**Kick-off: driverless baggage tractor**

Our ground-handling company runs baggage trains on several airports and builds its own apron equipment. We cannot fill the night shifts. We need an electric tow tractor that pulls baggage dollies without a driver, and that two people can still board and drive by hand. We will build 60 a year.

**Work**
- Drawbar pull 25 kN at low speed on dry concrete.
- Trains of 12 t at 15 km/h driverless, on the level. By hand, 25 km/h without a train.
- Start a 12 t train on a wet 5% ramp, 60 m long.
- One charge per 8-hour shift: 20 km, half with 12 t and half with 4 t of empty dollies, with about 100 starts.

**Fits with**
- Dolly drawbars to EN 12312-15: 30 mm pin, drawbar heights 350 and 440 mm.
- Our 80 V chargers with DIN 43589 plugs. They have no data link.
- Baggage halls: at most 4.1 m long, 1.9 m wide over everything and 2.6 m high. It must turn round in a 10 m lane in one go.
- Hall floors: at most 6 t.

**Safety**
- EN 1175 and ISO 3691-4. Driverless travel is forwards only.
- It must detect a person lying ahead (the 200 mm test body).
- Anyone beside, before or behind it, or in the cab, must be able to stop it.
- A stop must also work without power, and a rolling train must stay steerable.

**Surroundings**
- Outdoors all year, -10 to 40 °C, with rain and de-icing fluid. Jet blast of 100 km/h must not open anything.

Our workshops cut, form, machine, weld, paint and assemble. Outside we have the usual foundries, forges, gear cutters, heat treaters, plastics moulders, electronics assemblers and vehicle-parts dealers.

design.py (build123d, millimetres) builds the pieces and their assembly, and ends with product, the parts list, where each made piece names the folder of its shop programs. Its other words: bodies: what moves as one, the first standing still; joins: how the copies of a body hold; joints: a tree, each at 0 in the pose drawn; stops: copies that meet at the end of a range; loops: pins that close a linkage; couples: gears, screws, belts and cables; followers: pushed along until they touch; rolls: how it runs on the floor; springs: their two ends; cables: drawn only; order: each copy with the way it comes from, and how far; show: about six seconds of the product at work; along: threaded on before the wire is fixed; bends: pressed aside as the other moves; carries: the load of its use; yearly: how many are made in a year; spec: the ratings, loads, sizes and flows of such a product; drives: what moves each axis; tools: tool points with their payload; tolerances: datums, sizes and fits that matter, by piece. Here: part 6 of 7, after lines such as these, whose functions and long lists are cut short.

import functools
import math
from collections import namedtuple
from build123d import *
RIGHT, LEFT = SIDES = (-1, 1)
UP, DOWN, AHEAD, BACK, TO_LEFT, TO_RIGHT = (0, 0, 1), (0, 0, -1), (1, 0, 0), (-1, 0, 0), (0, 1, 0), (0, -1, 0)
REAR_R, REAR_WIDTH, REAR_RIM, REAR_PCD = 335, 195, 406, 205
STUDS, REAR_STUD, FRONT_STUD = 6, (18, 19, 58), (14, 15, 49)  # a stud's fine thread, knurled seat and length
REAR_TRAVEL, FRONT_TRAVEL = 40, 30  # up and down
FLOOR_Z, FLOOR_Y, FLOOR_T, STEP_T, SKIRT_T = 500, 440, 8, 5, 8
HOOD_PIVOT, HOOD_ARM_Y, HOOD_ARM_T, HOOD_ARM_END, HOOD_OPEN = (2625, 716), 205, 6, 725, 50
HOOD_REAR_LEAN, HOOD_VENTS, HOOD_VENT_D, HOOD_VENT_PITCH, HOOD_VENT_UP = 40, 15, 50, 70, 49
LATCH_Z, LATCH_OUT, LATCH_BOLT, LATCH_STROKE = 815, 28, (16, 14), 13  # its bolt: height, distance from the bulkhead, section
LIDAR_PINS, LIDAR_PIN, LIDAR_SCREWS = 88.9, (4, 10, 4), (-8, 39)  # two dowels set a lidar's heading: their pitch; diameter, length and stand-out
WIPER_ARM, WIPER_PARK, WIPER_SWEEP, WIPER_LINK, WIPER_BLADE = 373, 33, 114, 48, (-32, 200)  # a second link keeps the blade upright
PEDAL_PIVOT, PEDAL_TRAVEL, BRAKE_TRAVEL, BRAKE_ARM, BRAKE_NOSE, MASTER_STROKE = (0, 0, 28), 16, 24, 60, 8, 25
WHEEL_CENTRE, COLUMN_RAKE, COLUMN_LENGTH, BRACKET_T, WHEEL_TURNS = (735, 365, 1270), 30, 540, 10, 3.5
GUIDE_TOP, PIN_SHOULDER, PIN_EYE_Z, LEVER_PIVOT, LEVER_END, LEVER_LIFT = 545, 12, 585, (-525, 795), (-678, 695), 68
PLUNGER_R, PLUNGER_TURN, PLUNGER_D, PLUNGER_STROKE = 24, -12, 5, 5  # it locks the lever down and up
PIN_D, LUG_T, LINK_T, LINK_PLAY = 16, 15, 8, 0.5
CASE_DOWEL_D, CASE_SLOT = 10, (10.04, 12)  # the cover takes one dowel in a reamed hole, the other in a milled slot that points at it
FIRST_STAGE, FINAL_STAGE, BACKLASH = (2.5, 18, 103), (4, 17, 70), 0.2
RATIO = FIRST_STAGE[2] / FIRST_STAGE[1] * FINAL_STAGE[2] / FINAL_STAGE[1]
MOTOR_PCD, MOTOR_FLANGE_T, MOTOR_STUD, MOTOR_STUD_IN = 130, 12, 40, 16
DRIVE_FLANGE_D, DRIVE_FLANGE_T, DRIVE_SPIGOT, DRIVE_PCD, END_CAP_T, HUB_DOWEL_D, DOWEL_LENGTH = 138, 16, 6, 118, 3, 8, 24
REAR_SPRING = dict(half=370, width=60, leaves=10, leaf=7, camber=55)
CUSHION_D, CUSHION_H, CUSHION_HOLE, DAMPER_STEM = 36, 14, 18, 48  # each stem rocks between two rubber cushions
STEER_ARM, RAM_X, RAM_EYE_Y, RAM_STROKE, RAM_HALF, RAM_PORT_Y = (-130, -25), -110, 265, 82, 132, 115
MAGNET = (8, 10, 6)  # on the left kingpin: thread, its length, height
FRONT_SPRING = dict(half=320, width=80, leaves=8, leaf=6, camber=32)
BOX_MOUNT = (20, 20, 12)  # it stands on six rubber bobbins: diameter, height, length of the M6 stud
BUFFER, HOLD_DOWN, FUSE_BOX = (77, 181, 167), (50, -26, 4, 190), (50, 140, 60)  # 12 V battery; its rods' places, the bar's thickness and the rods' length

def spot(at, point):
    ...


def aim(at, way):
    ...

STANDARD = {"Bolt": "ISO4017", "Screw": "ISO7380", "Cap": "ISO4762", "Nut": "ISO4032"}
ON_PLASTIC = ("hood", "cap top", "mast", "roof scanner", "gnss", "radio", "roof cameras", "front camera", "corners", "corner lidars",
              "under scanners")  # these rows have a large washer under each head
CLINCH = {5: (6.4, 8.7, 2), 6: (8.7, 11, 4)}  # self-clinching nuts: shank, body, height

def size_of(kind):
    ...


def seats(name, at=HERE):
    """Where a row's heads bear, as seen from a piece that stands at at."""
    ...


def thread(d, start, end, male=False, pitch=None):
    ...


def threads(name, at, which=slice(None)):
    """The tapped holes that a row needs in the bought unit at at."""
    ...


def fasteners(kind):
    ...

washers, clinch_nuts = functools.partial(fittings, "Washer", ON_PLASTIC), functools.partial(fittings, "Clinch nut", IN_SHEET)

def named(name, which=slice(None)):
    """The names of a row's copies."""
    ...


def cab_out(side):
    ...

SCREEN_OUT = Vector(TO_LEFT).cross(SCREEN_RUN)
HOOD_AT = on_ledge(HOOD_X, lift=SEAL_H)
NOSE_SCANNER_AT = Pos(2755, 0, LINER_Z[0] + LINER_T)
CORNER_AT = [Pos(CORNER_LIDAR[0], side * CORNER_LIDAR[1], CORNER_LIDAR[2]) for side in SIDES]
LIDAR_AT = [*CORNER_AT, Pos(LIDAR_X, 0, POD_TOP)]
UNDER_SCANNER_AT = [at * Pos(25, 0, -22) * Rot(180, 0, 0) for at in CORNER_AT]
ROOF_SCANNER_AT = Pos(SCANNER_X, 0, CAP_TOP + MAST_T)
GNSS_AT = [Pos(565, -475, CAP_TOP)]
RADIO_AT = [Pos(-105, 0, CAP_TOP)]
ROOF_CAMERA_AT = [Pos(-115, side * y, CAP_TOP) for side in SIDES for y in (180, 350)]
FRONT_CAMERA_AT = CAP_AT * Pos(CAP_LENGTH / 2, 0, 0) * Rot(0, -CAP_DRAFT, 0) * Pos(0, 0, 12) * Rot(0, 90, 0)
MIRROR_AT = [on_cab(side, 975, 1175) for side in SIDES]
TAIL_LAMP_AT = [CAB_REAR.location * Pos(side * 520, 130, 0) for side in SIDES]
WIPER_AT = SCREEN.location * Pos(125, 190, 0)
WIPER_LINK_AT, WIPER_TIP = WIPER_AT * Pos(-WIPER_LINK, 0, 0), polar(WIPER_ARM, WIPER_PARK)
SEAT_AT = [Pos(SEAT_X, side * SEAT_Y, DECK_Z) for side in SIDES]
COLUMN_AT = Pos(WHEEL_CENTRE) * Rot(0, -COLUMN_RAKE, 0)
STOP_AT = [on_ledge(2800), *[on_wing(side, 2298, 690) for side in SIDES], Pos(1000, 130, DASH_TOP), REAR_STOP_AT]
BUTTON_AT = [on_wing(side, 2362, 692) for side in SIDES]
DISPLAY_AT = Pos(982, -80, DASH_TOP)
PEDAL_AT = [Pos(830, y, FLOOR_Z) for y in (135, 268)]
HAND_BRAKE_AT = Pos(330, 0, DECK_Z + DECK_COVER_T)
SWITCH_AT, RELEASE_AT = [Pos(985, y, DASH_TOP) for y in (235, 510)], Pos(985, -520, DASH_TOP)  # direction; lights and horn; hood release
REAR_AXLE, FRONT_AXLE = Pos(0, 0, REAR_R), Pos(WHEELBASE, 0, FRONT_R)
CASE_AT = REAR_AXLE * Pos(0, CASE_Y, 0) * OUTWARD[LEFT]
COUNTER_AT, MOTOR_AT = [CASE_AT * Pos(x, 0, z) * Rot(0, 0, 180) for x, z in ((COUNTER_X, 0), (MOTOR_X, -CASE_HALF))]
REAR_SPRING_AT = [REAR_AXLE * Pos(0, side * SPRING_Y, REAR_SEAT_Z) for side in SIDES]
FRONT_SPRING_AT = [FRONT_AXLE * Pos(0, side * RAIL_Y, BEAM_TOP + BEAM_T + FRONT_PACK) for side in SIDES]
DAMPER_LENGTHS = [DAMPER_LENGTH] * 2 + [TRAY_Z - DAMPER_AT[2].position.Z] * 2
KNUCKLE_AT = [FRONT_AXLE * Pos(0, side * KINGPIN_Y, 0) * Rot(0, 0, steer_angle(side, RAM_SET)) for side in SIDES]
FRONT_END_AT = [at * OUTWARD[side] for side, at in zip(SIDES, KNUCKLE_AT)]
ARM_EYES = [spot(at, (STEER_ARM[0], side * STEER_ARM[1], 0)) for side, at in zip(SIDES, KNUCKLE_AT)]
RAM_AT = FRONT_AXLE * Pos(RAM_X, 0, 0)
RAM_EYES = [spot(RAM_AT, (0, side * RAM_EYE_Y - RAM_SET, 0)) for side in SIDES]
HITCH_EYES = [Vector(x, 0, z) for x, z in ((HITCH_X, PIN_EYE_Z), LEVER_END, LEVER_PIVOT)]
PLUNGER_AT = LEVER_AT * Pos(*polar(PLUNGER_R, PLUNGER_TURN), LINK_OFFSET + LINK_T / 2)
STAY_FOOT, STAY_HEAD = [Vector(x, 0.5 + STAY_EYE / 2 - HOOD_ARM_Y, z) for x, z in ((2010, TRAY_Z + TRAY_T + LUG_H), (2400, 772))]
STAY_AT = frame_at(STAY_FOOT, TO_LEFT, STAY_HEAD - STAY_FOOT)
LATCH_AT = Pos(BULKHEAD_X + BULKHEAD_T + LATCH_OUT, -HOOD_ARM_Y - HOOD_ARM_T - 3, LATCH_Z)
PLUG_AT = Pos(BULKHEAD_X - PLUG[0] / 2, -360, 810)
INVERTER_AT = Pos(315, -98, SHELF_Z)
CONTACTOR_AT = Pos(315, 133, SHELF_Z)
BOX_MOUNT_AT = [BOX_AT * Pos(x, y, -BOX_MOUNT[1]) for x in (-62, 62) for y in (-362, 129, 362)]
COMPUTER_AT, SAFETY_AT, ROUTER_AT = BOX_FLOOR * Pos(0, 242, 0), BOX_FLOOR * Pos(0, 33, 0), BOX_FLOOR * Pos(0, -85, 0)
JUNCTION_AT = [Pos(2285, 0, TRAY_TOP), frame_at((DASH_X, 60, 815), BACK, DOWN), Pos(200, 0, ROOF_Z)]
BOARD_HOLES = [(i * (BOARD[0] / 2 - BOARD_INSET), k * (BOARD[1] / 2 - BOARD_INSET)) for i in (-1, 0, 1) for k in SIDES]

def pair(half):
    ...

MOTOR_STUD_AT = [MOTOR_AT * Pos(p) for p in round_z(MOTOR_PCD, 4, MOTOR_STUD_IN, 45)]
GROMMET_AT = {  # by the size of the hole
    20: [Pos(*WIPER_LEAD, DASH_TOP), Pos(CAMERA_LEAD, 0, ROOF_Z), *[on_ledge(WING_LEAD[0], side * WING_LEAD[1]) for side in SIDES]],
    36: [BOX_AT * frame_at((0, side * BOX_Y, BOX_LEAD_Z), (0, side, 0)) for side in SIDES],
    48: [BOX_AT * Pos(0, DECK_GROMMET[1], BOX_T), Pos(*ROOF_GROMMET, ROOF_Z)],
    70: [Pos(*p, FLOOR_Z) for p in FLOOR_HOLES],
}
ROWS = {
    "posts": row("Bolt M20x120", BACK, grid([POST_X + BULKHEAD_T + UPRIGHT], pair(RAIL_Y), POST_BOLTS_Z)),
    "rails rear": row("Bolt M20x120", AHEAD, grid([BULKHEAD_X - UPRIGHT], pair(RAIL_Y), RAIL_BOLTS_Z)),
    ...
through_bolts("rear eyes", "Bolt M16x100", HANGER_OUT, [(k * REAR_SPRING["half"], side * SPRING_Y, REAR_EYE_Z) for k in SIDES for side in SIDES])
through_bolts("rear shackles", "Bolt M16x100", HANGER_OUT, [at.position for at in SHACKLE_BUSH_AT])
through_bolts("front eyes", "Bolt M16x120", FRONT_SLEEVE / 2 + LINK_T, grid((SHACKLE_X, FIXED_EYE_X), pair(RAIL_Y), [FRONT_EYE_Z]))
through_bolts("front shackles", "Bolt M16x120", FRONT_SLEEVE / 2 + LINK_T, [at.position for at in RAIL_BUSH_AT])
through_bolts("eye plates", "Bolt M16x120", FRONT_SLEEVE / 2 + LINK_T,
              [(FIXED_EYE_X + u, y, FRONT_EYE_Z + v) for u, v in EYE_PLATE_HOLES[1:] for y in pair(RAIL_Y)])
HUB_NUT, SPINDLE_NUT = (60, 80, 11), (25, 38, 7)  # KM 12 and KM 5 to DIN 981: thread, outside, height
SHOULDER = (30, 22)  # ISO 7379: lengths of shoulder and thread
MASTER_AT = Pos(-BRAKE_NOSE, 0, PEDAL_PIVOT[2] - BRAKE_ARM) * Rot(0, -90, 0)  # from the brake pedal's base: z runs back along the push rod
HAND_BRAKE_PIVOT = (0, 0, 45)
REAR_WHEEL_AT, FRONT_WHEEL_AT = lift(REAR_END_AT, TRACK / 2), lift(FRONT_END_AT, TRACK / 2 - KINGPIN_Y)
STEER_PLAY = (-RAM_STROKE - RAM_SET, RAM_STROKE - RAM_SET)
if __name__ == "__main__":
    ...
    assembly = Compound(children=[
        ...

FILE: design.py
        *fasteners("Bolt M16x100"),  # Bolt M16x100
        *fasteners("Bolt M16x120"),  # Bolt M16x120
        *fasteners("Bolt M20x80"),  # Bolt M20x80
        *fasteners("Bolt M20x120"),  # Bolt M20x120
        *fasteners("Nut M6"),  # Nut M6
        *fasteners("Nut M8"),  # Nut M8
        *fasteners("Nut M10"),  # Nut M10
        *fasteners("Nut M12"),  # Nut M12
        *fasteners("Nut M14"),  # Nut M14
        *fasteners("Nut M16"),  # Nut M16
        *fasteners("Screw M3x6"),  # Screw M3x6
        *fasteners("Screw M4x10"),  # Screw M4x10
        *fasteners("Screw M5x8"),  # Screw M5x8
        *fasteners("Screw M5x12"),  # Screw M5x12
        *fasteners("Screw M6x8"),  # Screw M6x8
        *fasteners("Screw M6x12"),  # Screw M6x12
        *fasteners("Screw M6x16"),  # Screw M6x16
        *fasteners("Screw M6x20"),  # Screw M6x20
        *fasteners("Screw M8x20"),  # Screw M8x20
        *fasteners("Screw M8x25"),  # Screw M8x25
    ])


# ---------------------------------------------------------------- product
WHITE, BLACK, GREY = "#e4e6e6 paint", "#17181a paint", "#34383e paint"
S235, S355, ALLOY_STEEL, CASE_STEEL = "mild steel S235", "structural steel S355", "alloy steel 42CrMo4", "case-hardening steel 16MnCr5"
DARK, BRIGHT = "#1b1c1e plastic", "steel"


def made(material, finish, *names):
    return {name: {"folder": name.lower().replace(" ", "_").replace("-", "_"), "material": material, "finish": finish} for name in names}


def bought(what, material, finish, grams, *tapped_holes):
    return {"bought": what, "material": material, "finish": finish, "grams": grams,
            **({"threads": [hole for group in tapped_holes for hole in group]} if tapped_holes else {})}


def both(name):
    return f"Right {name}", f"Left {name}"


def stud(d, start, end, pitch=None):
    return [thread(d, (0, 0, start), (0, 0, end), True, pitch)]


def bore(d, length, pitch):
    return [thread(d, (0, 0, 0), (0, 0, length), False, pitch)]


MOTOR, DIFFERENTIAL = "AC traction motor 80 V 25 kW with splined hollow shaft, sensor bearing and shaft seal", "bevel differential gearbox, 9 kN m"
RAM, COLUMN = "double-ended steering cylinder 55/36 x 164, 120 bar, with screwed eyes", "steering column with 12 V 300 W geared servo and torque sensor"
REAR_WHEEL = "steel disc wheel, 6 on 205, 161 bore, with industrial tyre 195/65-16, built to order for 2,000 kg at 25 km/h"
FRONT_WHEEL = "steel disc wheel, pierced to order 6 on 152.4 with a 74.4 bore, with industrial tyre 175/70-13, built to order for 1,250 kg at 25 km/h"
DAMPER, FRONT_STRUT, STAY = "telescopic oil damper, 100 mm stroke", "telescopic oil damper, 80 mm stroke", "gas spring 600 N, 165 mm stroke"
JOINT, CONNECTOR = "sealed maintenance-free spherical plain bearing GE 20 UK-2RS", "battery connector DIN 43589 80 V 640 A with pull grip"
MASTER, BRAKE_PEDAL = "tandem brake master cylinder 19 x 25 with return spring", "sprung floor brake pedal with two-channel sensor 5 V"
LAMP, SIDE_LAMP = "LED corner head and turn lamp 12 V 24 W with aiming screws", "amber LED flasher 12 V 5 W"
LIDAR, ROOF_SCANNER = "16-channel lidar 12 V 8 W", "outdoor 3D laser scanner 12 V 22 W"
PLUNGER, LATCH = "sprung index plunger M8 with 5 mm pin", "slam latch 4 kN with Bowden release and closed switch"
PEDAL, HAND_BRAKE = "sprung floor pedal with two-channel sensor 5 V", "parking brake lever with ratchet and two break contacts"
WIPER, RELEASE = "wiper motor 12 V 40 W with pantograph arms and blade", "sprung hood release pull with Bowden cable"

pieces = {
    **made(S355, BLACK, "Centre member", "Front rail", "Outrigger", "Cross plate", "Belly tie", "Rear rail", "Rear tie", "Tail plate", "Frame post", "Damper ledge",
           "Equipment tray", "Column bracket", "Hitch back", "Jaw", "Lever lug", "Hitch lever", "Hitch link", "Pin guide", "Lower jaw",
           "Tube flange", "Long axle tube", "Short axle tube", "Axle end", "Brake flange", "Spring seat", "Rear clamp plate", "Front clamp plate",
           "Shackle plate", "Eye plate", "Beam top", "Beam bottom", "Beam web", "Knuckle", "Steering arm", "Caliper ear", "Steering link"),
    **made(ALLOY_STEEL, WHITE, "Drive flange"),
    **made(ALLOY_STEEL, BRIGHT, "Long half shaft", "Short half shaft"),
    **made(ALLOY_STEEL, BLACK, "Stub axle"),
    **made(ALLOY_STEEL, "zinc steel", "Hitch pin", "U-bolt"),
    **made(S235, WHITE, "Sill", "Cowl plate", "End cap", "Bumper", "Nose", "Nose top", "Nose rib", *both("arch strip"), *both("side panel"),
           *both("cowl strip"), *both("skirt plate"), "Front bulkhead", "Deck cover"),
    **made(S235, "zinc steel", "Frame shim", "Eye spacer"),
    **made(S235, BLACK, "Dash bulkhead", "Rear bulkhead", "Inverter shelf", "Floor", "Step plate", "Grille", "Slot backing", "Recess liner",
           *both("hood arm"), "Hood lug", *both("foot post"), "Waist post", "Screen post",
           *both("roof rail"), *both("rear post"), "Roof bow", "Cowl rail", "Cab skin", "Drip rail", "Screen frame", "Rear panel", "Roof", "Front foot", "Rear foot",
           "Cap post", "Dash", "Hip rail", "Hip rail foot",
           "Lever handle", "Lever stop", "Spring hanger", "Shackle hanger", "Control box", "Control box back", "Control box lid", "Mast", "Battery hatch",
           "Hold-down bar", "Battery nest", "Scanner bracket"),
    **made(S235, GREY, "Heel panel", *both("skirt"), "Skirt end", "Battery tray", "Battery wall", "Battery lug"),
    **made("cast iron", WHITE, "Counterweight"),
    **made("cast iron", GREY, "Gear case", "Gear case cover"),
    **made(CASE_STEEL, BRIGHT, "Motor pinion", "First gear", "Countershaft", "Final gear", "Kingpin"),
    **made("steel C45", BRIGHT, "Hub spacer"),
    **made("ductile iron", WHITE, "Rear hub", "Front hub"),
    **made("steel C45", "zinc steel", "Link pin", "Hinge pin", "Stay pin"),
    **made("phosphor bronze", "bronze", "Kingpin bush"),
    **made("aluminium 6061-T6", WHITE, "Hub cap"),
    **made("aluminium 5052-H32", WHITE, "Sensor pod"),
    **made("ASA", "#e4e6e6 plastic", "Hood", "Roof cap"),
    **made("PA12", DARK, "Column cover", "Band corner", *both("corner housing")),
    **made("FR4", "green", "Interface board"),
    **{kind: {"bought": f"{STANDARD[kind.split()[0]]} {kind.split()[-1]}", **({"finish": "blackened steel"} if kind.startswith("Screw") else {})}
       for kind in {r.kind: 0 for r in ROWS.values()}},
    "Small clip": {"bought": "DIN6799 8"}, "Large clip": {"bought": "DIN6799 12"}, "Standoff": {"bought": "STANDOFF M3x8"},
    "Dowel": {"bought": f"ISO2338 {CASE_DOWEL_D}x{DOWEL_LENGTH}"}, "Hub dowel": {"bought": f"ISO2338 {HUB_DOWEL_D}x{DOWEL_LENGTH}"},
    "Motor stud": {"bought": f"ROD M10x{MOTOR_STUD}"}, "Hold-down rod": {"bought": f"ROD M6x{HOLD_DOWN[3]}"},
    "Lidar dowel": {"bought": f"ISO2338 {LIDAR_PIN[0]}x{LIDAR_PIN[1]}"}, "Washer M16": {"bought": "ISO7089 M16"}, "Washer M20": {"bought": "ISO7089 M20"},
    "Large shim": bought("selected bearing shim 86 x 99.8, 0.5 to 1.5 in steps of 0.025", "steel", BRIGHT, 16),
    "Middle shim": bought("selected bearing shim 58.5 x 67.8, 0.5 to 1.5 in steps of 0.025", "steel", BRIGHT, 7),
    "Small shim": bought("selected bearing shim 48.5 x 54.8, 0.5 to 1.5 in steps of 0.025", "steel", BRIGHT, 4),
    "Hub shim": bought("selected bearing shim 65.2 x 73, 0.5 to 2 in steps of 0.025", "steel", BRIGHT, 7),
    "Joint ball": bought(JOINT, "steel", "chrome", 33), "Joint race": bought(JOINT, "steel", BRIGHT, 32),
    "Shoulder screw": bought("shoulder screw ISO 7379 20x30, class 12.9", "steel", "blackened steel", 175, stud(16, -SHOULDER[0], -sum(SHOULDER))),
    **{f"Clinch nut M{d}": {"bought": f"CLINCH M{d}"} for d in CLINCH},
    "Rivet nut": bought("knurled blind rivet nut M6, grip 3 to 6", "steel", "zinc steel", 5, [thread(6, (0, 0, -8), (0, 0, -14))]),
    "Pad sleeve": bought("spacer sleeve 13 x 20 x 36", "steel", "zinc steel", 51), "Mount washer": bought("extra large washer ISO 7094 M12", "steel", "zinc steel", 43),
    "Cab cushion": bought("collared cab mounting cushion 44 x 20 x 16, 55 Shore A", "rubber CR", "black rubber", 29),
    "Box mount": bought("rubber bobbin mount 20 x 20, M6 stud and nut, 45 Shore A", "rubber NR", "black rubber", 18, stud(6, 0, -BOX_MOUNT[2]),
                        threads("box", BOX_MOUNT_AT[0], slice(1))),
    **{f"Washer M{d}": bought(f"large washer ISO 7093 M{d}", "steel", "zinc steel", grams) for d, grams in ((6, 3), (8, 6))},
    **{f"Grommet {d}": bought(f"rubber grommet for a {d} mm hole", "rubber EPDM", "black rubber", d // 5) for d in GROMMET_AT},
    "Gear key": bought("parallel key DIN 6885 A 14x9x40", "steel", BRIGHT, 37),
    "Hub lock nut": bought("slotted bearing nut DIN 981 KM 12, M60x2", "steel", BRIGHT, 175, bore(HUB_NUT[0], HUB_NUT[2], 2)),
    "Spindle nut": bought("slotted bearing nut DIN 981 KM 5, M25x1.5", "steel", BRIGHT, 30, bore(SPINDLE_NUT[0], SPINDLE_NUT[2], 1.5)),
    "Hub tab washer": bought("tab washer DIN 5406 MB 12", "steel", BRIGHT, 24), "Spindle tab washer": bought("tab washer DIN 5406 MB 5", "steel", BRIGHT, 6),
    "Tongued washer": bought("hardened spindle washer with inner tongue 25 x 40 x 3", "steel", BRIGHT, 18),
    "Speed pickup": bought("Hall gear-tooth speed sensor M16x1.5, 12 V, reads down to standstill", "stainless steel 304", BRIGHT, 70, stud(16, 0, -20, 1.5)),
    "Oil plug": bought("sealing screw plug M16x1.5", "steel", "zinc steel", 45, stud(16, 0, -12, 1.5)), "Breather": bought("breather plug M16x1.5", "steel",
            "zinc steel", 50, stud(16, 0, -12, 1.5)),
    "Grease nipple": bought("grease nipple DIN 71412 A M6", "steel", "zinc steel", 3, stud(6, 0, -5.5)),
    "Wheel stud": bought("knurled wheel stud M14x1.5x49", "steel", "zinc steel", 75, stud(FRONT_STUD[0], 13, FRONT_STUD[2], 1.5)),
    "Rear wheel stud": bought("knurled wheel stud M18x1.5x58", "steel", "zinc steel", 140, stud(REAR_STUD[0], 13, REAR_STUD[2], 1.5)),
    **{name: bought(f"flat collar wheel nut M{d}x1.5, class 10", "steel", "zinc steel", grams, bore(d, d + 2, 1.5))
       for name, d, grams in (("Wheel nut", FRONT_STUD[0], 40), ("Rear wheel nut", REAR_STUD[0], 75))},
    "Large cone": bought("tapered roller bearing 32013", "steel", BRIGHT, 360), "Large cup": bought("tapered roller bearing 32013", "steel", BRIGHT, 270),
    "Middle cone": bought("tapered roller bearing 32008", "steel", BRIGHT, 160), "Middle cup": bought("tapered roller bearing 32008", "steel", BRIGHT, 115),
    "Small cone": bought("tapered roller bearing 32006", "steel", BRIGHT, 100), "Small cup": bought("tapered roller bearing 32006", "steel", BRIGHT, 72),
    "Rear hub seal": bought("lip seal 80x100x10", "rubber NBR", "black rubber", 45), "Front hub seal": bought("lip seal 50x68x10", "rubber NBR", "black rubber",
            25),
    "Rear tyre": bought(REAR_WHEEL, "rubber NR", "black rubber", 24000), "Front tyre": bought(FRONT_WHEEL, "rubber NR", "black rubber", 16000),
    "Rear wheel": bought(REAR_WHEEL, "steel", WHITE, 19000), "Front wheel": bought(FRONT_WHEEL, "steel", WHITE, 12500),
    "Brake drum": bought("brake drum 276 x 100", "cast iron", "#3a3a3c paint", 11000),
    "Drum brake": bought("hydraulic drum brake 276 mm with spring-applied parking expander", "steel", GREY, 7500),
    "Brake disc": bought("brake disc 262 x 18", "cast iron", BRIGHT, 5500), "Brake caliper": bought("hydraulic brake caliper", "cast iron", GREY, 2400,
            threads("calipers", FRONT_END_AT[0], slice(2))),
    "Rear leaf spring": bought("ten-leaf spring 740 x 60, 16 kN, 530 N/mm, with rubber eye bushes", "spring steel", BLACK, 16600),
    "Front leaf spring": bought("eight-leaf spring 640 x 80, 620 N/mm, with rubber eye bushes and centre bolt", "spring steel", BLACK, 14500),
    "Shackle bush": bought("bonded rubber shackle bush 16 x 40 x 50/66", "steel", BLACK, 260),
    "Rail bush": bought("bonded rubber shackle bush 16 x 40 x 50/86", "steel", BLACK, 310),
    **{f"{name} tube": bought(what, "steel", BLACK, 1700, stud(12, 0, -DAMPER_STEM)) for name, what in (("Damper", DAMPER), ("Front damper", FRONT_STRUT))},
    **{f"{name} rod": bought(what, "steel", "chrome", 650, stud(12, length, length + DAMPER_STEM))
       for name, what, length in zip(("Damper", "Front damper"), (DAMPER, FRONT_STRUT), DAMPER_LENGTHS[::2])},
    "Damper cushion": bought("damper stem cushion 36 x 14 with steel cup", "rubber NR", "black rubber", 25),
    "Rear bump stop": bought("rubber buffer 50 x 35, M10 stud", "rubber NR", "black rubber", 95, stud(10, 0, 16)),
    "Front bump stop": bought("rubber buffer 50 x 28, M10 stud", "rubber NR", "black rubber", 80, stud(10, 0, 16)),
    "Motor": bought(MOTOR, "aluminium", "aluminium", 48000), "Motor rotor": bought(MOTOR, "steel", BRIGHT, 22000),
    "Differential": bought(DIFFERENTIAL, "steel", BRIGHT, 11500), "Side gear": bought(DIFFERENTIAL, "steel", BRIGHT, 1500),
    "Steering ram": bought(RAM, "steel", BLACK, 8500, threads("ram", RAM_AT)), "Ram rod": bought(RAM, "steel", "chrome", 4400),
    "Steering column": bought(COLUMN, "aluminium", BLACK, 5200, threads("column", COLUMN_AT), threads("column cover", COLUMN_AT)),
    "Column shaft": bought(COLUMN, "steel", BRIGHT, 2000, stud(14, -43, -27)),
    "Steering unit": bought("hydrostatic steering unit 63 cm3", "cast iron", BLACK, 5400), "Steering wheel": bought("steering wheel 360 mm", "steel", DARK,
            1700),
    "Steering pump": bought("hydraulic power pack 80 V 2.5 kW with tank and its own inverter", "aluminium", GREY, 16000),
    "Brake actuator": bought("two-circuit electro-hydraulic brake actuator 12 V 300 W with push-through, pressure sensors and two normally open dump valves",
                             "aluminium", "aluminium", 5500),
    "Master cylinder": bought(MASTER, "aluminium", "aluminium", 650, threads("master cylinder", PEDAL_AT[1])), "Push rod": bought(MASTER, "steel", "zinc steel", 90),
    "Angle sensor": bought("two-channel contactless absolute angle sensor 5 V", "PBT-GF30", DARK, 110),
    "Sensor magnet": bought("position magnet in an M8 screw", "stainless steel 304", BRIGHT, 11, stud(MAGNET[0], 0, -MAGNET[1])),
    "Plunger body": bought(PLUNGER, "stainless steel 304", BRIGHT, 7, stud(8, 0, -LINK_T)), "Plunger pin": bought(PLUNGER, "stainless steel 304", DARK, 9),
    "Latch body": bought(LATCH, "zinc", DARK, 380), "Latch bolt": bought(LATCH, "steel", "zinc steel", 70),
    "Release guide": bought(RELEASE, "PA6", DARK, 30, stud(22, 0, -16, 1.5)), "Release handle": bought(RELEASE, "PA6", DARK, 35),
    "Pedal base": bought(PEDAL, "aluminium", BLACK, 450), "Pedal": bought(PEDAL, "aluminium", DARK, 480),
    "Brake pedal base": bought(BRAKE_PEDAL, "aluminium", BLACK, 450), "Brake pedal": bought(BRAKE_PEDAL, "aluminium", DARK, 520),
    "Hand brake base": bought(HAND_BRAKE, "steel", BLACK, 600), "Hand brake lever": bought(HAND_BRAKE, "steel", DARK, 650),
    "Seat": bought("vinyl vehicle seat on slides, with belt anchors and two-channel presence switch", "steel", "#1d1d1f plastic", 16000,
                   threads("belts", SEAT_AT[0], slice(2))),
    "Belt retractor": bought("retracting lap belt ISO 6683", "steel", DARK, 650), "Belt buckle": bought("belt buckle on its stalk ISO 6683", "steel", DARK, 260),
    "Windscreen": bought("laminated glass 6 mm", "glass", "clear", 14300), "Rear window": bought("toughened glass 5 mm", "glass", "clear", 9000),
    "Wiper motor": bought(WIPER, "aluminium", BLACK, 1100, threads("wiper", WIPER_AT)), "Wiper arm": bought(WIPER, "steel", BLACK, 220),
    "Wiper link": bought(WIPER, "steel", BLACK, 120), "Wiper blade": bought(WIPER, "steel", BLACK, 130),
    **{name: bought(f"{name.split()[0].lower()} outside mirror on its arm", "PP", DARK, 1100, threads("mirrors", MIRROR_AT[k], slice(2 * k, 2 * k + 2))) for k,
       name in enumerate(both("mirror"))},
    "Hood vent": bought("round push-in louvre for a 50 mm hole, UV-stable", "ABS", "#e4e6e6 plastic", 7),
    "Hood seal": bought("edge trim with sealing bulb, 5.2 m", "rubber EPDM", "black rubber", 1100), "Stay tube": bought(STAY, "steel", BLACK, 190),
    "Stay rod": bought(STAY, "steel", "chrome", 170),
    "Lamp body": bought(LAMP, "PC", DARK, 520), "Head lens": bought(LAMP, "PC", "chrome", 25), "Turn lens": bought(LAMP, "PC", "#d9480f plastic", 35),
    "Side lamp base": bought(SIDE_LAMP, "PC", DARK, 140), "Side lamp": bought(SIDE_LAMP, "PC", "#f0620f plastic", 230),
    "Tail lamp": bought("LED tail and stop lamp 12 V 4 W", "PC", "#b3171b plastic", 220, threads("tail lamps", TAIL_LAMP_AT[0], slice(2))),
    "Reversing lamp": bought("LED reversing lamp with sounder 12 V 6 W", "PC", "white plastic", 260, threads("tail lamps", TAIL_LAMP_AT[0], slice(2))),
    "Horn": bought("electric disc horn 12 V 40 W", "steel", BLACK, 280),
    "Lever switch": bought("three-position lever switch 22 mm with push contact", "PA6", DARK, 70, stud(22, 0, -16, 1.5)),
    "Key switch": bought("key switch 22 mm, off - manual - automatic, with supply contact and two mode contacts", "PA6", DARK, 80, stud(22, 0, -16, 1.5)),

    "Long light bar": bought("LED status bar 1100 mm 12 V 10 W", "PC", "#15171c plastic", 450), "Short light bar": bought("LED status bar 835 mm 12 V 8 W",
            "PC", "#15171c plastic", 340),
    "Lidar base": bought(LIDAR, "aluminium", "aluminium", 330, threads("corner lidars", LIDAR_AT[0], slice(2))),
    "Lidar head": bought(LIDAR, "PC", "#101218 plastic", 500),
    "Corner scanner": bought("2D laser scanner 12 V 3 W", "PC", DARK, 260, threads("under scanners", UNDER_SCANNER_AT[0], slice(2))),
    "Roof scanner base": bought(ROOF_SCANNER, "aluminium", WHITE, 700, threads("roof scanner", ROOF_SCANNER_AT)),
    "Roof scanner": bought(ROOF_SCANNER, "PC", "#24262a plastic", 1700),
    "Safety scanner": bought("outdoor safety laser scanner 12 V 7 W", "aluminium", DARK, 1150, threads("nose scanner", NOSE_SCANNER_AT)),
    "Satellite antenna": bought("RTK satellite antenna", "ASA", "white plastic", 480, threads("gnss", GNSS_AT[0])),
    "Radio antenna": bought("cellular antenna", "ASA", "#1c2233 plastic", 220, threads("radio", RADIO_AT[0])),
    "Roof camera": bought("remote-view camera 12 V 3 W", "aluminium", WHITE, 260, threads("roof cameras", ROOF_CAMERA_AT[0], slice(2))),
    "Front camera": bought("small remote-view camera 12 V 2 W", "aluminium", BLACK, 60, threads("front camera", FRONT_CAMERA_AT)),
    "Screen camera": bought("windscreen stereo camera 12 V 5 W", "ABS", DARK, 520), "Road camera": bought("pavement camera with LED ring 12 V 15 W",
            "aluminium", GREY, 900),
    "Stop button": bought("emergency stop button 22 mm, two NC contacts", "PA6", "#c4141c plastic", 60, stud(22, 0, -16, 1.5)),
    "Reset button": bought("push button 22 mm", "PA6", DARK, 40, stud(22, 0, -16, 1.5)),
    "Stop collar": bought("emergency stop legend washer 64 mm", "PC", "#f2c713 plastic", 7), "Button nut": bought("panel nut M22x1.5", "PA6", DARK, 3,
            bore(22, 6, 1.5)),
    "Display": bought("7 inch vehicle display 12 V 8 W", "ABS", DARK, 900, threads("display", DISPLAY_AT)),
    "Battery": bought("traction battery of 40 lead-acid cells, 80 V 500 Ah, with insulated links and a 500 A fuse link", "PP", "#2c2f33 plastic", 1240000),
    "Battery socket": bought(CONNECTOR, "PA6", "#55585c plastic", 950, threads("plug", PLUG_AT)), "Battery plug": bought(CONNECTOR, "PA6", "#55585c plastic", 900),
    "Inverter": bought("traction inverter 80 V 900 A peak on a finned base", "aluminium", "aluminium", 10000, threads("inverter", INVERTER_AT),
                       threads("fan", INVERTER_AT)),
    "Fan": bought("sealed axial fan 120 x 38 with guard, 12 V 18 W", "PBT-GF30", DARK, 380),
    "Contactor box": bought("two main contactors 80 V 600 A, 900 A for 60 s, 10 ohm precharge resistor, pump contactor and fuses, 12 V coils", "PC", GREY,
                            4600, threads("contactor", CONTACTOR_AT)),
    "Buffer battery": bought("sealed AGM battery 12 V 20 Ah with a 100 A terminal fuse", "ABS", DARK, 6000),
    "Fuse box": bought("sealed 12 V fuse box with stud terminals and a 70 A relay", "PBT-GF30", DARK, 480),
    "Battery switch": bought("sealed battery relay 12 V 150 A with key and hold inputs, enable output and cut-out at 11.8 V", "PBT-GF30", DARK, 350),
    "Converter": bought("twin isolated DC converter 80 V to 12 V, 2 x 500 W, with enable input", "aluminium", "aluminium", 4300),
    "Computer": bought("fanless perception computer 12 V 120 W with inertial unit", "aluminium", GREY, 6500, threads("box units", COMPUTER_AT, slice(2))),
    "Safety controller": bought("two-channel safety controller with fused distribution 12 V 6 W", "PC", "#e8c31a plastic", 1000,
                                threads("box units", SAFETY_AT, slice(2, 4))),
    "Junction box": bought("sealed 12 V distribution, bus and Ethernet module, 20 M12 sockets", "PBT-GF30", DARK, 950, threads("roof junction", JUNCTION_AT[2])),
    "Router": bought("cellular router with RTK receiver and Ethernet switch 12 V 12 W", "aluminium", GREY, 900, threads("box units", ROUTER_AT, slice(4, 6))),
}


def n(piece, *numbers):
    """Names of copies; the first if no number is given."""
    return [f"{piece}-{k}" for k in numbers or (1,)]


def one(*names):
    return [f"{name}-1" for name in names]


def two(*names):
    return [f"{name}-{k}" for name in names for k in (1, 2)]


def of_side(k, *names):
    """Copy 1 is on the right and copy 2 on the left."""
    return [f"{name}-{k + 1}" for name in names]


def half(name, k):
    count = len(seats(name)) // 2
    return slice(k * count, (k + 1) * count)


def run_of(piece, count, k):
    """The copies of a piece that belong to place k, of which each has count."""
    return n(piece, *range(1 + count * k, 1 + count * (k + 1)))


def xyz(vector):
    return [round(v, 4) for v in vector]


HAND, SHAFTS, TUBES = ("right", "left"), one("Long half shaft", "Short half shaft"), one("Long axle tube", "Short axle tube")

bodies = {
    "chassis": one("Counterweight"),
    "rear axle": [*one("Gear case", "Gear case cover", "Motor", "Breather", "Large shim", "Middle shim", "Small shim"), *TUBES, *n("Motor stud", 1, 2, 3, 4),
                  *two("Oil plug", "Dowel", "Tube flange", "Axle end", "Brake flange", "Spring seat", "Hub spacer", "Hub lock nut", "Drum brake",
                       "Rear leaf spring", "Rear clamp plate", "Damper tube", "Large cup", "Middle cup", "Hub shim", "Hub tab washer", "Speed pickup"),
                  *n("U-bolt", 1, 2, 3, 4), *n("Large cone", 3, 4, 5, 6), *n("Small cup", 3, 4), *n("Damper cushion", 1, 2, 5, 6),
                  *[c for r in ("case", "motor", "tubes", "brakes", "u bolts", "centre bolts", "rear dampers") for c in named(r)]],
    "rotor": one("Motor rotor"),
    "pinion": [*one("Motor pinion"), *n("Small cone", 3, 4)],
    "countershaft": [*one("Countershaft", "First gear", "Gear key"), *two("Middle cone")],
    "differential": [*one("Differential", "Final gear"), *two("Large cone"), *named("final gear")],
    "front axle": [*one("Beam top", "Beam bottom", "Beam web", "Steering ram", "Angle sensor"), *two("Front leaf spring", "Front clamp plate", "Front damper tube"),
                   *n("Kingpin bush", 1, 2, 3, 4), *n("Grease nipple", 1, 2, 3, 4), *n("Damper cushion", 9, 10, 13, 14),
                   *[c for r in ("front clamps", "ram", "angle sensor", "front dampers") for c in named(r)]],
    "ram": ["Ram rod-1", *n("Joint race", 1, 3)],
    "steering wheel": [*one("Steering wheel", "Column shaft"), *named("steering wheel")],
    "hood": [*one("Hood", "Hood seal", *both("hood arm")), *named("hood"), *washers("hood"), "Stay pin-2", "Small clip-4", *run_of("Hood vent", HOOD_VENTS, 0)],
    "stay tube": one("Stay tube"), "stay rod": one("Stay rod"),
    "hitch lever": one("Hitch lever", "Lever handle"), "hitch link": two("Hitch link", "Link pin", "Large clip"),
    "hitch pin": one("Hitch pin"),
    "plunger": one("Plunger pin"), "hood latch": one("Latch bolt"), "hood release": one("Release handle"),
    "accelerator": one("Pedal"), "brake pedal": one("Brake pedal"), "push rod": one("Push rod"), "hand brake": one("Hand brake lever"),
    "wiper": one("Wiper arm"), "wiper link": one("Wiper link"), "wiper blade": one("Wiper blade"),
}
for k, hand in enumerate(HAND):
    bodies[f"rear {hand} wheel"] = [SHAFTS[k], *of_side(k, "Side gear", "Drive flange", "End cap", "Rear hub", "Rear hub seal", "Brake drum", "Rear wheel", "Rear tyre"),
                                    *run_of("Hub dowel", 4, k), *run_of("Large cup", 2, 1 + k), *run_of("Rear wheel stud", STUDS, k),
                                    *run_of("Rear wheel nut", STUDS, k), *[c for r in ("drive flanges", "shaft ends") for c in named(r, half(r, k))]]
    bodies[f"{hand} link"] = [*[c for piece in ("Steering link", "Joint ball", "Shoulder screw") for c in run_of(piece, 2, k)], *run_of("Washer M16", 2, k),
                              *named("ball joints", half("ball joints", k))]
    bodies[f"{hand} knuckle"] = [*of_side(k, "Knuckle", "Kingpin", "Stub axle", "Steering arm", "Caliper ear", "Brake caliper", "Spindle nut", "Small cone"),
                                 *n("Middle cone", 3 + k), *n("Joint race", 2 + 2 * k), *named("kingpins", half("kingpins", k)),
                                 *named("calipers", half("calipers", k)), *of_side(k, "Tongued washer", "Spindle tab washer")]
    bodies[f"front {hand} wheel"] = [*of_side(k, "Front hub", "Front hub seal", "Hub cap", "Brake disc", "Front wheel", "Front tyre", "Small cup"),
                                     *n("Middle cup", 3 + k), *run_of("Wheel stud", STUDS, k), *run_of("Wheel nut", STUDS, k)]
bodies["left knuckle"].append("Sensor magnet-1")


def joined(how, hub, *others):
    return [[hub, other, how] for other in others]


# Welds are MIG fillets; those on skins and panels are stitched, and the axle tubes' V grooves are filled flush through the whole wall, onto the spigots.
# Glass and the hood's ribs lie on an elastic polyurethane bead, drawn without thickness
joins = [
    *[j for sill in two("Sill") for j in joined("weld", sill, *one("Front bulkhead", "Dash bulkhead", "Rear bulkhead"))],
    *[j for k in (0, 1) for j in joined("weld", *of_side(k, "Rear rail", "Frame post", "Damper ledge"), *one("Rear tie", "Tail plate"))],
    *joined("weld", "Equipment tray-1", "Battery nest-1"), *joined("weld", "Deck cover-1", *named("hand brake nuts")),
    *joined("weld", "Floor-1", *one("Dash bulkhead", "Rear bulkhead")), *joined("weld", "Dash bulkhead-1", "Cowl plate-1"),
    *joined("weld", "Nose-1", "Nose top-1", *two("Nose rib")), *joined("glue", "Nose-1", *one("Grille", "Slot backing")),
    *[j for k in (0, 1) for j in joined("weld", f"Nose rib-{k + 1}", *named("nose nuts", half("nose nuts", k)))],
    *[j for k in (0, 1) for j in joined("glue", *of_side(k, "Lamp body", "Turn lens"), *n("Head lens", 1 + 2 * k, 2 + 2 * k))],
    *joined("glue", "Hood-1", *one("Hood seal", *both("hood arm"))), *joined("glue", "Windscreen-1", *one("Screen frame", "Screen camera")),
    *joined("glue", "Rear window-1", "Rear panel-1"), *joined("glue", "Hood-1", *run_of("Hood vent", HOOD_VENTS, 0)),
    *joined("glue", "Roof cap-1", *two("Long light bar", "Short light bar"), *run_of("Band corner", 4, 0)),
    *joined("weld", "Roof-1", *two("Roof bow"), *n("Cap post", 1, 2, 3, 4, 5, 6)),
    *joined("weld", "Hitch back-1", "Lower jaw-1", *two("Jaw", "Lever lug")), *joined("weld", "Lever stop-1", *two("Lever lug")),
    *joined("weld", "Jaw-2", "Pin guide-1"), *joined("weld", "Hitch lever-1", "Lever handle-1"),
    *joined("weld", "Battery tray-1", *two("Battery wall")), *joined("weld", "Battery wall-2", *two("Battery lug")),
    *joined("rests", "Battery-1", "Battery tray-1"),
    *joined("press", "Control box-1", *two("Grommet 36"), "Grommet 48-1"), *joined("press", "Roof-1", "Grommet 20-2", "Grommet 48-2"),
    *joined("press", "Floor-1", *two("Grommet 70")),
    *joined("press", "Dash-1", "Grommet 20-1"), *joined("press", "Right side panel-1", "Grommet 20-3"), *joined("press", "Left side panel-1", "Grommet 20-4"),
    *joined("weld", "Control box-1", "Control box back-1"), *joined("press", "Control box-1", *n("Standoff", *range(1, len(BOARD_HOLES) + 1)),
            *clinch_nuts("box lid")), *joined("press", "Dash-1", *clinch_nuts("dash")),
    *joined("press", "Gear case-1", *two("Dowel"), *one("Large cup", "Middle cup")), *joined("press", "Gear case cover-1", "Large cup-2", "Middle cup-2"),
    *joined("press", "Countershaft-1", "First gear-1", *two("Middle cone")), *joined("press", "Differential-1", *two("Large cone")),
    *joined("press", "Motor pinion-1", *n("Small cone", 3, 4)), *joined("press", "Gear case-1", "Small cup-3"), *joined("press", "Gear case cover-1", "Small cup-4"),
    *joined("weld", "Beam web-1", *one("Beam top", "Beam bottom")), *joined("press", "Beam top-1", *n("Kingpin bush", 1, 3)),
    *joined("press", "Beam bottom-1", *n("Kingpin bush", 2, 4)), *joined("press", "Ram rod-1", *n("Joint race", 1, 3)),
    *[j for k in range(len(LIDAR_AT)) for j in joined("press", f"Lidar base-{k + 1}", *run_of("Lidar dowel", 2, k))],
]
for k, hand in enumerate(("Right", "Left")):
    sill, foot, waist, screen, skin = of_side(k, "Sill", "Front foot", "Waist post", "Screen post", "Cab skin")
    post, rail, rear = one(f"{hand} foot post", f"{hand} roof rail", f"{hand} rear post")
    joins += [
        *joined("weld", sill, *one(f"{hand} side panel", f"{hand} cowl strip", f"{hand} arch strip")),
        *joined("weld", f"{hand} side panel-1", *one("Front bulkhead", "Dash bulkhead")),
        *joined("weld", sill, named("cab nuts")[k]), *joined("press", f"{hand} side panel-1", *clinch_nuts(f"hatch {HAND[k]}"),
                *clinch_nuts("corners")[half("corners", k)]),
        *joined("crimp", rail, *n("Rivet nut", 1 + 2 * k, 2 + 2 * k)),
        *joined("weld", post, foot, waist), *joined("weld", screen, waist, rail, "Screen frame-1"), *joined("weld", rail, rear, *two("Roof bow")),
        *joined("weld", rear, f"Rear foot-{k + 1}", "Rear panel-1"),
        *joined("weld", waist, "Cowl rail-1"), *joined("weld", skin, post, screen, rail, rear, f"Drip rail-{k + 1}"),
        *joined("weld", *of_side(k, "Hip rail", "Hip rail foot")), *joined("weld", *of_side(k, "Front rail", "Outrigger")),
        *joined("weld", TUBES[k], *of_side(k, "Tube flange", "Axle end", "Brake flange", "Spring seat")),
        *joined("weld", *of_side(k, "Knuckle", "Steering arm", "Caliper ear")), *joined("press", *of_side(k, "Knuckle", "Stub axle")),
        *joined("press", f"Steering arm-{k + 1}", f"Joint race-{2 + 2 * k}"),
        *joined("press", *of_side(k, "Shackle hanger", "Shackle bush")), *joined("press", *of_side(k, "Front rail", "Rail bush")),
        *joined("press", *of_side(k, "Rear hub", "Rear hub seal"),
                *[c for c in bodies[f"rear {HAND[k]} wheel"] if c.startswith(("Large cup", "Rear wheel stud", "Hub dowel"))]),
        *joined("press", *of_side(k, "Front hub", "Front hub seal", "Hub cap", "Small cup"),
                *[c for c in bodies[f"front {HAND[k]} wheel"] if c.startswith(("Middle cup", "Wheel stud"))]),
    ]


def joint(name, on, at, axis, span=None, kind="hinge", moves=None, **more):
    return {"name": name, "type": kind, "on": on, "moves": moves or name, "at": xyz(at), "axis": xyz(axis), **({"range": list(span)} if span else {}), **more}


WHEEL_PER_MM = WHEEL_TURNS * 360 / (2 * RAM_STROKE)
joints = [
    joint("rear suspension", "chassis", REAR_AXLE.position, UP, pair(REAR_TRAVEL), "slide", "rear axle"),
    joint("front suspension", "chassis", FRONT_AXLE.position, UP, pair(FRONT_TRAVEL), "slide", "front axle"),
    joint("traction", "rear axle", CASE_AT.position, TO_LEFT, moves="differential"),
    joint("countershaft", "rear axle", COUNTER_AT.position, TO_LEFT),
    *[joint(name, "rear axle", MOTOR_AT.position, TO_LEFT) for name in ("pinion", "rotor")],
    joint("steering", "front axle", RAM_AT.position, TO_RIGHT, STEER_PLAY, "slide", "ram"),
    joint("steering wheel", "chassis", COLUMN_AT.position, aim(COLUMN_AT, UP), [round(v * WHEEL_PER_MM) for v in STEER_PLAY]),
    joint("hood release", "chassis", RELEASE_AT.position, UP, (0, LATCH_STROKE), "slide", holds_by=one("Release guide", "Release handle")),
    joint("hood latch", "chassis", LATCH_AT.position, TO_RIGHT, (0, LATCH_STROKE), "slide", holds_by=one("Latch body", "Latch bolt")),
    joint("hood", "chassis", (HOOD_PIVOT[0], 0, HOOD_PIVOT[1]), TO_LEFT, (0, HOOD_OPEN), holds_by=one("Stay tube", "Stay rod"),
          after={"hood release": LATCH_STROKE}),
    joint("stay tube", "chassis", STAY_FOOT, TO_LEFT),
    joint("stay rod", "stay tube", STAY_HEAD, aim(STAY_AT, AHEAD), (0, 165), "slide"),
    joint("plunger", "chassis", PLUNGER_AT.position, TO_LEFT, (0, PLUNGER_STROKE), "slide", holds_by=one("Plunger body", "Plunger pin")),
    joint("hitch lever", "chassis", HITCH_EYES[2], TO_LEFT, (0, LEVER_LIFT), holds_by=one("Hitch lever", "Plunger pin"), after={"plunger": PLUNGER_STROKE}),
    joint("hitch link", "hitch lever", HITCH_EYES[1], TO_LEFT),
    joint("hitch pin", "chassis", HITCH_EYES[0], UP, (0, 210), "slide"),
    joint("accelerator", "chassis", spot(PEDAL_AT[0], PEDAL_PIVOT), TO_LEFT, (0, PEDAL_TRAVEL), holds_by=one("Pedal base", "Pedal")),
    joint("brake pedal", "chassis", spot(PEDAL_AT[1], PEDAL_PIVOT), TO_LEFT, (0, BRAKE_TRAVEL), holds_by=one("Brake pedal base", "Brake pedal")),
    joint("push rod", "chassis", (PEDAL_AT[1] * MASTER_AT).position, BACK, (0, MASTER_STROKE), "slide", holds_by=one("Master cylinder", "Push rod")),
    joint("hand brake", "chassis", spot(HAND_BRAKE_AT, HAND_BRAKE_PIVOT), TO_RIGHT, (0, 35), holds_by=one("Hand brake base", "Hand brake lever")),
    joint("wiper", "chassis", WIPER_AT.position, SCREEN_OUT, (0, WIPER_SWEEP)),
    joint("wiper blade", "wiper", spot(WIPER_AT, (*WIPER_TIP, 16)), SCREEN_OUT),
    joint("wiper link", "chassis", WIPER_LINK_AT.position, SCREEN_OUT),
]
for k, hand in enumerate(HAND):
    joints += [joint(f"rear {hand} wheel", "rear axle", REAR_WHEEL_AT[k].position, TO_LEFT),
               joint(f"{hand} link", "ram", RAM_EYES[k], UP),
               joint(f"{hand} kingpin", "front axle", KNUCKLE_AT[k].position, UP, moves=f"{hand} knuckle"),
               joint(f"front {hand} wheel", f"{hand} knuckle", FRONT_WHEEL_AT[k].position, aim(KNUCKLE_AT[k], TO_LEFT))]

loops = [*[{"between": [f"{hand} link", f"{hand} knuckle"], "at": xyz(ARM_EYES[k]), "axis": UP} for k, hand in enumerate(HAND)],
         {"between": ["stay rod", "hood"], "at": xyz(STAY_HEAD), "axis": TO_LEFT},
         {"between": ["hitch link", "hitch pin"], "at": xyz(HITCH_EYES[0]), "axis": TO_LEFT},
         {"between": ["wiper blade", "wiper link"], "at": xyz(spot(WIPER_LINK_AT, (*WIPER_TIP, 16))), "axis": xyz(SCREEN_OUT)}]

couples = [{"follows": "countershaft", "drive": "traction", "ratio": -FINAL_STAGE[2] / FINAL_STAGE[1], "between": one("Countershaft", "Final gear")},
           {"follows": "pinion", "drive": "countershaft", "ratio": -FIRST_STAGE[2] / FIRST_STAGE[1], "between": one("Motor pinion", "First gear")},
           {"follows": "rotor", "drive": "pinion", "ratio": 1, "between": one("Motor rotor", "Motor pinion")},
           *[{"follows": f"rear {hand} wheel", "drive": "traction", "ratio": 1, "between": [f"Side gear-{k + 1}", "Differential-1"], "unit": True} for k,
             hand in enumerate(HAND)],
           {"follows": "hood latch", "drive": "hood release", "ratio": 1, "cable": True}]

springs = [{"copy": f"{name} leaf spring-{k + 1}", "from": ["chassis", xyz(spot(at, (spring["half"], 0, spring["camber"])))],
            "to": [f"{name.lower()} axle", xyz(at.position)]}
           for name, places, spring in (("Rear", REAR_SPRING_AT, REAR_SPRING), ("Front", FRONT_SPRING_AT, FRONT_SPRING)) for k, at in enumerate(places)]

# 116 N m rated and 390 peak at the motor, 4,670 rpm at 25 km/h: 26.3 kN at the tyres and 25.3 at the hitch. The ram's ring is 1,358 mm2 at 90 and 120 bar.
# The traction drive's brake is not on the motor: it is the spring-applied parking brake in the rear drums
drives = [{"joint": "traction", "by": one("Motor", "Motor rotor"), "rated": round(116 * RATIO * 0.96), "peak": round(390 * RATIO * 0.96), "speed": 1190,
           "brake": True},
          {"joint": "steering", "by": one("Steering ram", "Ram rod"), "rated": 12200, "peak": 16300, "speed": 50},
          {"joint": "steering wheel", "by": one("Steering column", "Column shaft"), "rated": 12, "peak": 30, "speed": 385},
          {"joint": "wiper", "by": one("Wiper motor", "Wiper arm"), "rated": 4, "peak": 20, "speed": 150}]


def put(names, way=None, travel=60, *further):
    """further: the moves that take it on, out of the vehicle."""
    names = [names] if isinstance(names, str) else list(names)
    if further:
        return {"put": names, "path": [xyz(Vector(way).normalized() * travel), *map(xyz, further)]}
    return {"put": names, **({"from": xyz(Vector(way).normalized()), "travel": travel} if way else {})}


def fasten(name, which=slice(None), further=None):
    """A step for each direction from which the screws or nuts of a row come; further gives the way on from a seat's place."""
    ways = {}
    for copy, seat in zip(named(name, which), seats(name)[which]):
        ways.setdefault((tuple(xyz(aim(seat, UP))), *(further(seat.position) if further else ())), []).append(copy)
    first = [put(washers(name)[which], aim(seats(name)[0], UP), 60)] if name in ON_PLASTIC else []
    return first + [put(names, way, max(size_of(ROWS[name].kind)[1] + 20, 30), *moves) for (way, *moves), names in ways.items()]


def outboard(point, run):
    return 0, run * math.copysign(1, point.Y), 0


def built(name, way, travel, *steps, further=(), **more):
    """A sub-assembly, and the step that puts it in."""
    return [{"group": name, "steps": list(steps)}, put(f"@{name}", way, travel, *further) | more]


def bearing(size, number, way, travel=60):
    return put([f"{size} cone-{number}", f"{size} cup-{number}"], way, travel)


def pinned(pin, clip, at, *further):
    return [put(pin, aim(at, UP), 45, *further), put(clip, aim(at, BACK), 25)]


def button(number, piece, nut, at, collar=()):
    return [*[put(c, aim(at, UP)) for c in collar], put(f"{piece}-{number}", aim(at, UP)), put(f"Button nut-{nut}", aim(at, DOWN), 50)]


def grommets(hole, *numbers):
    return [put(f"Grommet {hole}-{k}", aim(GROMMET_AT[hole][k - 1], UP), 15) for k in numbers]


def damper(name, k, place):
    """It hangs from its upper stem until the axle comes."""
    _, lower, upper, top = run_of("Damper cushion", 4, place)
    return [*built(f"damper {place + 1}", DOWN, 60, put(of_side(k, f"{name} tube", f"{name} rod")), put(lower, DOWN, 70), put(upper, UP, 70)), put(top, UP, 200)]


def lidar(k):
    return built(f"lidar {k + 1}", UP, 60, put(of_side(k, "Lidar base", "Lidar head")), put(run_of("Lidar dowel", 2, k), DOWN, 20))


def rear_end(k):
    out, inward, hand = (0, SIDES[k], 0), (0, -SIDES[k], 0), HAND[k]
    flange, end, brake, seat, hub = of_side(k, "Tube flange", "Axle end", "Brake flange", "Spring seat", "Rear hub")
    return [*built(f"{hand} axle housing", out, 60, put(TUBES[k]), put(flange, inward), put(brake, out), put(end, out), put(seat, DOWN)),
            *fasten("tubes", half("tubes", k), lambda p: [(0, 0, 3 * (p.Z - REAR_R)) if abs(p.X) < 1 else (0, 0, math.copysign(200, p.Z - REAR_R))]),
            put(f"Drum brake-{k + 1}", out, 200), *fasten("brakes", half("brakes", k)),
            *built(f"rear {hand} hub", out, 150, put(hub), put(run_of("Rear wheel stud", STUDS, k), inward, 100),
                   bearing("Large", 3 + 2 * k, inward), put(f"Rear hub seal-{k + 1}", inward)),
            *[put(name, out, 100) for name in of_side(k, "Hub spacer", "Hub shim")], bearing("Large", 4 + 2 * k, out),
            *[put(name, out) for name in of_side(k, "Hub tab washer", "Hub lock nut")],
            put(run_of("Hub dowel", 4, k), out), put(SHAFTS[k], out, 900),
            *[put(name, out) for name in of_side(k, "Drive flange", "End cap")],
            *fasten("drive flanges", half("drive flanges", k)), *fasten("shaft ends", half("shaft ends", k)), put(f"Brake drum-{k + 1}", out, 200),
            put(f"Rear leaf spring-{k + 1}", DOWN), put(run_of("U-bolt", 2, k), UP, 200), put(f"Rear clamp plate-{k + 1}", DOWN),
            *fasten("centre bolts", half("centre bolts", k)), *fasten("u bolts", half("u bolts", k))]


def front_end(k):
    at, hand = FRONT_END_AT[k], HAND[k]
    out, inward = aim(at, UP), aim(at, DOWN)
    knuckle, stub, arm, ear, hub, disc, caliper = of_side(k, "Knuckle", "Stub axle", "Steering arm", "Caliper ear", "Front hub", "Brake disc", "Brake caliper")
    lower, upper = run_of("Steering link", 2, k)
    return [put(f"Kingpin bush-{1 + 2 * k}", DOWN, 30), put(f"Kingpin bush-{2 + 2 * k}", UP, 30), put(run_of("Grease nipple", 2, k), AHEAD),
            *built(f"{hand} knuckle", out, 120, put(knuckle), put(arm, aim(at, BACK)), put(ear, aim(at, AHEAD)), put(stub, out, 90)),
            put(f"Kingpin-{k + 1}", UP, 200), *fasten("kingpins", half("kingpins", k)),
            *[put([f"Joint ball-{j}", f"Joint race-{j}"], UP, 30) for j in (1 + 2 * k, 2 + 2 * k)],
            put(lower, DOWN, 20), put(upper, UP, 20), put(run_of("Shoulder screw", 2, k), UP, 70), put(run_of("Washer M16", 2, k), DOWN, 30),
            *fasten("ball joints", half("ball joints", k)),
            *built(f"front {hand} hub", out, 130, put(hub), put(run_of("Wheel stud", STUDS, k), inward, 100),
                   bearing("Middle", 3 + k, inward), put(f"Front hub seal-{k + 1}", inward)),
            bearing("Small", k + 1, out), *[put(name, out) for name in of_side(k, "Tongued washer", "Spindle tab washer", "Spindle nut", "Hub cap")],
            put(disc, out, 120), put(caliper, aim(at, AHEAD), 80), *fasten("calipers", half("calipers", k))]


def cab_side(k):
    hand, out = ("Right", "Left")[k], cab_out(SIDES[k])
    rail, post, rear = one(f"{hand} roof rail", f"{hand} foot post", f"{hand} rear post")
    screen, waist, front_foot, rear_foot, skin = of_side(k, "Screen post", "Waist post", "Front foot", "Rear foot", "Cab skin")
    return [put(rail), *[put(name, out, 100) for name in (screen, waist, post, rear)], put([front_foot, rear_foot], DOWN), put(skin, out),
            put(f"Drip rail-{k + 1}", out)]


def side_panel(k):
    hand, side = HAND[k], SIDES[k]
    return built(f"{hand} side panel", (0, side, 0), 120, put(f"{both('side panel')[k]}-1"), put(clinch_nuts(f"hatch {hand}"), (0, -side, 0), 100),
                 put(clinch_nuts("corners")[half("corners", k)], aim(HOOD_AT, DOWN), 100))


def each_side(*names, travel=60):
    return [put([f"{name}-{k + 1}" for name in names], (0, side, 0), travel) for k, side in enumerate(SIDES)]


def handed(name, travel=60):
    return [put(f"{piece}-1", (0, side, 0), travel) for piece, side in zip(both(name), SIDES)]


def spring_plates(piece, first):
    return [put(n(piece, first + k, first + k + 2), (0, side, 0), 15) for k, side in enumerate(SIDES)]


def cross_bolt(name):
    return [*fasten(name), *fasten(name + " nuts")]


order = [
    put(two("Centre member")),
    *built("centre body", UP, 800, put("Dash bulkhead-1"), put("Junction box-2", BACK), *fasten("cab junction"),
           *[s for k, side in enumerate(SIDES) for s in built(f"{HAND[k]} sill", (0, side, 0), 100, put(f"Sill-{k + 1}"),
                   *fasten("cab nuts", half("cab nuts", k), lambda p: [outboard(p, -100)]))],
           put("Floor-1", BACK), put("Rear bulkhead-1", BACK), put("Front bulkhead-1", AHEAD),
           *side_panel(0), *side_panel(1), *handed("cowl strip"), put(one(*both("arch strip")), UP), put(two("Step plate"), UP, 600), put("Cowl plate-1", UP),
           *grommets(70, 1, 2), *grommets(20, 3, 4), put(one("Master cylinder", "Push rod"), DOWN), *fasten("master cylinder")),
    put("Battery socket-1", BACK), *fasten("plug"), put("Fuse box-1", AHEAD), *fasten("fuse box"), put("Battery switch-1", AHEAD), *fasten("battery switch"),
    *[s for k in (0, 1) for s in built(f"{HAND[k]} rail", AHEAD, 60, put(f"Front rail-{k + 1}"), put(f"Outrigger-{k + 1}", (0, SIDES[k], 0)),
                                       put(f"Rail bush-{k + 1}", TO_LEFT, 90))], *fasten("rails rear"), put(two("Frame shim"), UP, 320),
    *built("power shelf", BACK, 100, put("Inverter shelf-1"), put(one("Inverter", "Contactor box"), UP, 100), *fasten("inverter"), *fasten("contactor"),
           put("Fan-1", DOWN), *fasten("fan")),
    *fasten("shelf"),
    *built("rear frame", UP, 600, put("Rear tie-1"), *each_side("Rear rail"), put("Tail plate-1", BACK), put(two("Frame post", "Damper ledge"), UP, 200)),
    *fasten("posts", further=lambda p: [(100, 0, 0), outboard(p, -120), (0, 0, 600 if p.Z > FLOOR_Z else -500)]),
    put("Heel panel-1", UP, 600), *fasten("heel"), put("Counterweight-1", UP, 600), put(n("Washer M20", 1, 2, 3, 4), UP), *fasten("weight"),
    put("Belly tie-1", DOWN), *fasten("belly"),
    put(two("Spring hanger"), DOWN), *fasten("hangers"), put(two("Rear bump stop", "Front bump stop"), DOWN),
    *[s for k in (0, 1) for s in built(f"{HAND[k]} shackle hanger", DOWN, 60, put(f"Shackle hanger-{k + 1}"), put(f"Shackle bush-{k + 1}", TO_LEFT, 70))],
    *fasten("shackle hangers"), *damper("Damper", 0, 0), *damper("Damper", 1, 1), *fasten("rear damper tops"),
    # Tapered roller bearings come apart: on the bench the cups are pressed into case and cover and the cones onto their shafts, which then drop in without force.
    # The pinion's second cone would not let the first gear by: it goes on last, with the anvil under the spline that stands out of the case.
    *built("drive unit", DOWN, 400, put("Gear case-1"), put(["Large cup-1", "Middle cup-1", "Small cup-3"], TO_LEFT, 130), put(two("Dowel"), TO_LEFT),
           *built("pinion", TO_LEFT, 200, put("Motor pinion-1"), put("Small cone-3", TO_RIGHT, 80)),
           *built("countershaft", TO_LEFT, 130, put("Countershaft-1"), put("Gear key-1", aim(COUNTER_AT, AHEAD), 20), put("First gear-1", TO_RIGHT, 100),
                  *each_side("Middle cone")),
           *built("differential", TO_LEFT, 220, put(["Differential-1", *two("Side gear")]), *each_side("Large cone"), put("Final gear-1", TO_LEFT, 100),
                  *fasten("final gear")),
           put("Small cone-4", TO_LEFT),
           *built("case cover", TO_LEFT, 130, put("Gear case cover-1"), put(one("Large shim", "Middle shim", "Small shim"), TO_RIGHT, 130),
                  put(["Large cup-2", "Middle cup-2", "Small cup-4"], TO_RIGHT, 130)), *fasten("case"),
           put([*two("Oil plug", "Speed pickup"), "Breather-1"], TO_LEFT),
           put(n("Motor stud", 1, 2, 3, 4), TO_RIGHT), put(one("Motor", "Motor rotor"), TO_RIGHT, 120),
           *[put(nut, TO_RIGHT, 14, (at.position - MOTOR_AT.position).cross(Vector(TO_LEFT)).cross(Vector(TO_RIGHT)) * 1.5) for nut,
             at in zip(named("motor"), MOTOR_STUD_AT)],
           *rear_end(0), *rear_end(1)),
    put(n("Shackle plate", 1, 2, 3, 4), DOWN, 140), *cross_bolt("rear shackles"), *cross_bolt("rear eyes"),
    put(n("Damper cushion", 1, 5), DOWN), *fasten("rear dampers"),
    *built("tray", AHEAD, 800, put("Equipment tray-1"), put(one("Battery nest", "Junction box"), UP), *fasten("front junction")), *fasten("tray"),
    *damper("Front damper", 0, 2), *damper("Front damper", 1, 3), *fasten("front damper tops"),
    *[s for k in (0, 1) for s in (*button(2 + k, "Stop button", 2 + k, STOP_AT[1 + k], n("Stop collar", 1 + k)),
                                  *button(1 + k, "Reset button", 4 + k, BUTTON_AT[k]))],
    *[s for k, at in enumerate(CORNER_AT) for s in built(f"{HAND[k]} corner head", UP, 60, put(f"{both('corner housing')[k]}-1"),
            put(f"Corner scanner-{k + 1}", DOWN, 80), *fasten("under scanners", half("under scanners", k)),
            *lidar(k), *fasten("corner lidars", half("corner lidars", k)))],
    *fasten("corners", further=lambda p: [tuple(aim(HOOD_AT, UP) * 60)]),
    *built("steer axle", DOWN, 300, put("Beam web-1"), put("Beam top-1", UP), put("Beam bottom-1", DOWN), put(one("Steering ram", "Ram rod"), BACK),
           *fasten("ram"), *front_end(0), *front_end(1), put("Sensor magnet-1", UP),
           put("Angle sensor-1", UP), *fasten("angle sensor"), put(two("Front leaf spring"), UP), put(two("Front clamp plate"), UP), *fasten("front clamps")),
    *spring_plates("Shackle plate", 5), *[put(run_of("Eye spacer", 4, k), (0, side, 0), 15) for k, side in enumerate(SIDES)], *spring_plates("Eye plate", 1),
    *cross_bolt("front shackles"), *cross_bolt("eye plates"), *cross_bolt("front eyes"), put(n("Damper cushion", 9, 13), DOWN), *fasten("front dampers"),
    put(one("Steering pump", "Converter", "Brake actuator"), UP, 200), *fasten("front bay"),
    put("Buffer battery-1", UP, 200), put(two("Hold-down rod"), UP, 200), put("Hold-down bar-1", UP), *fasten("hold-down"),
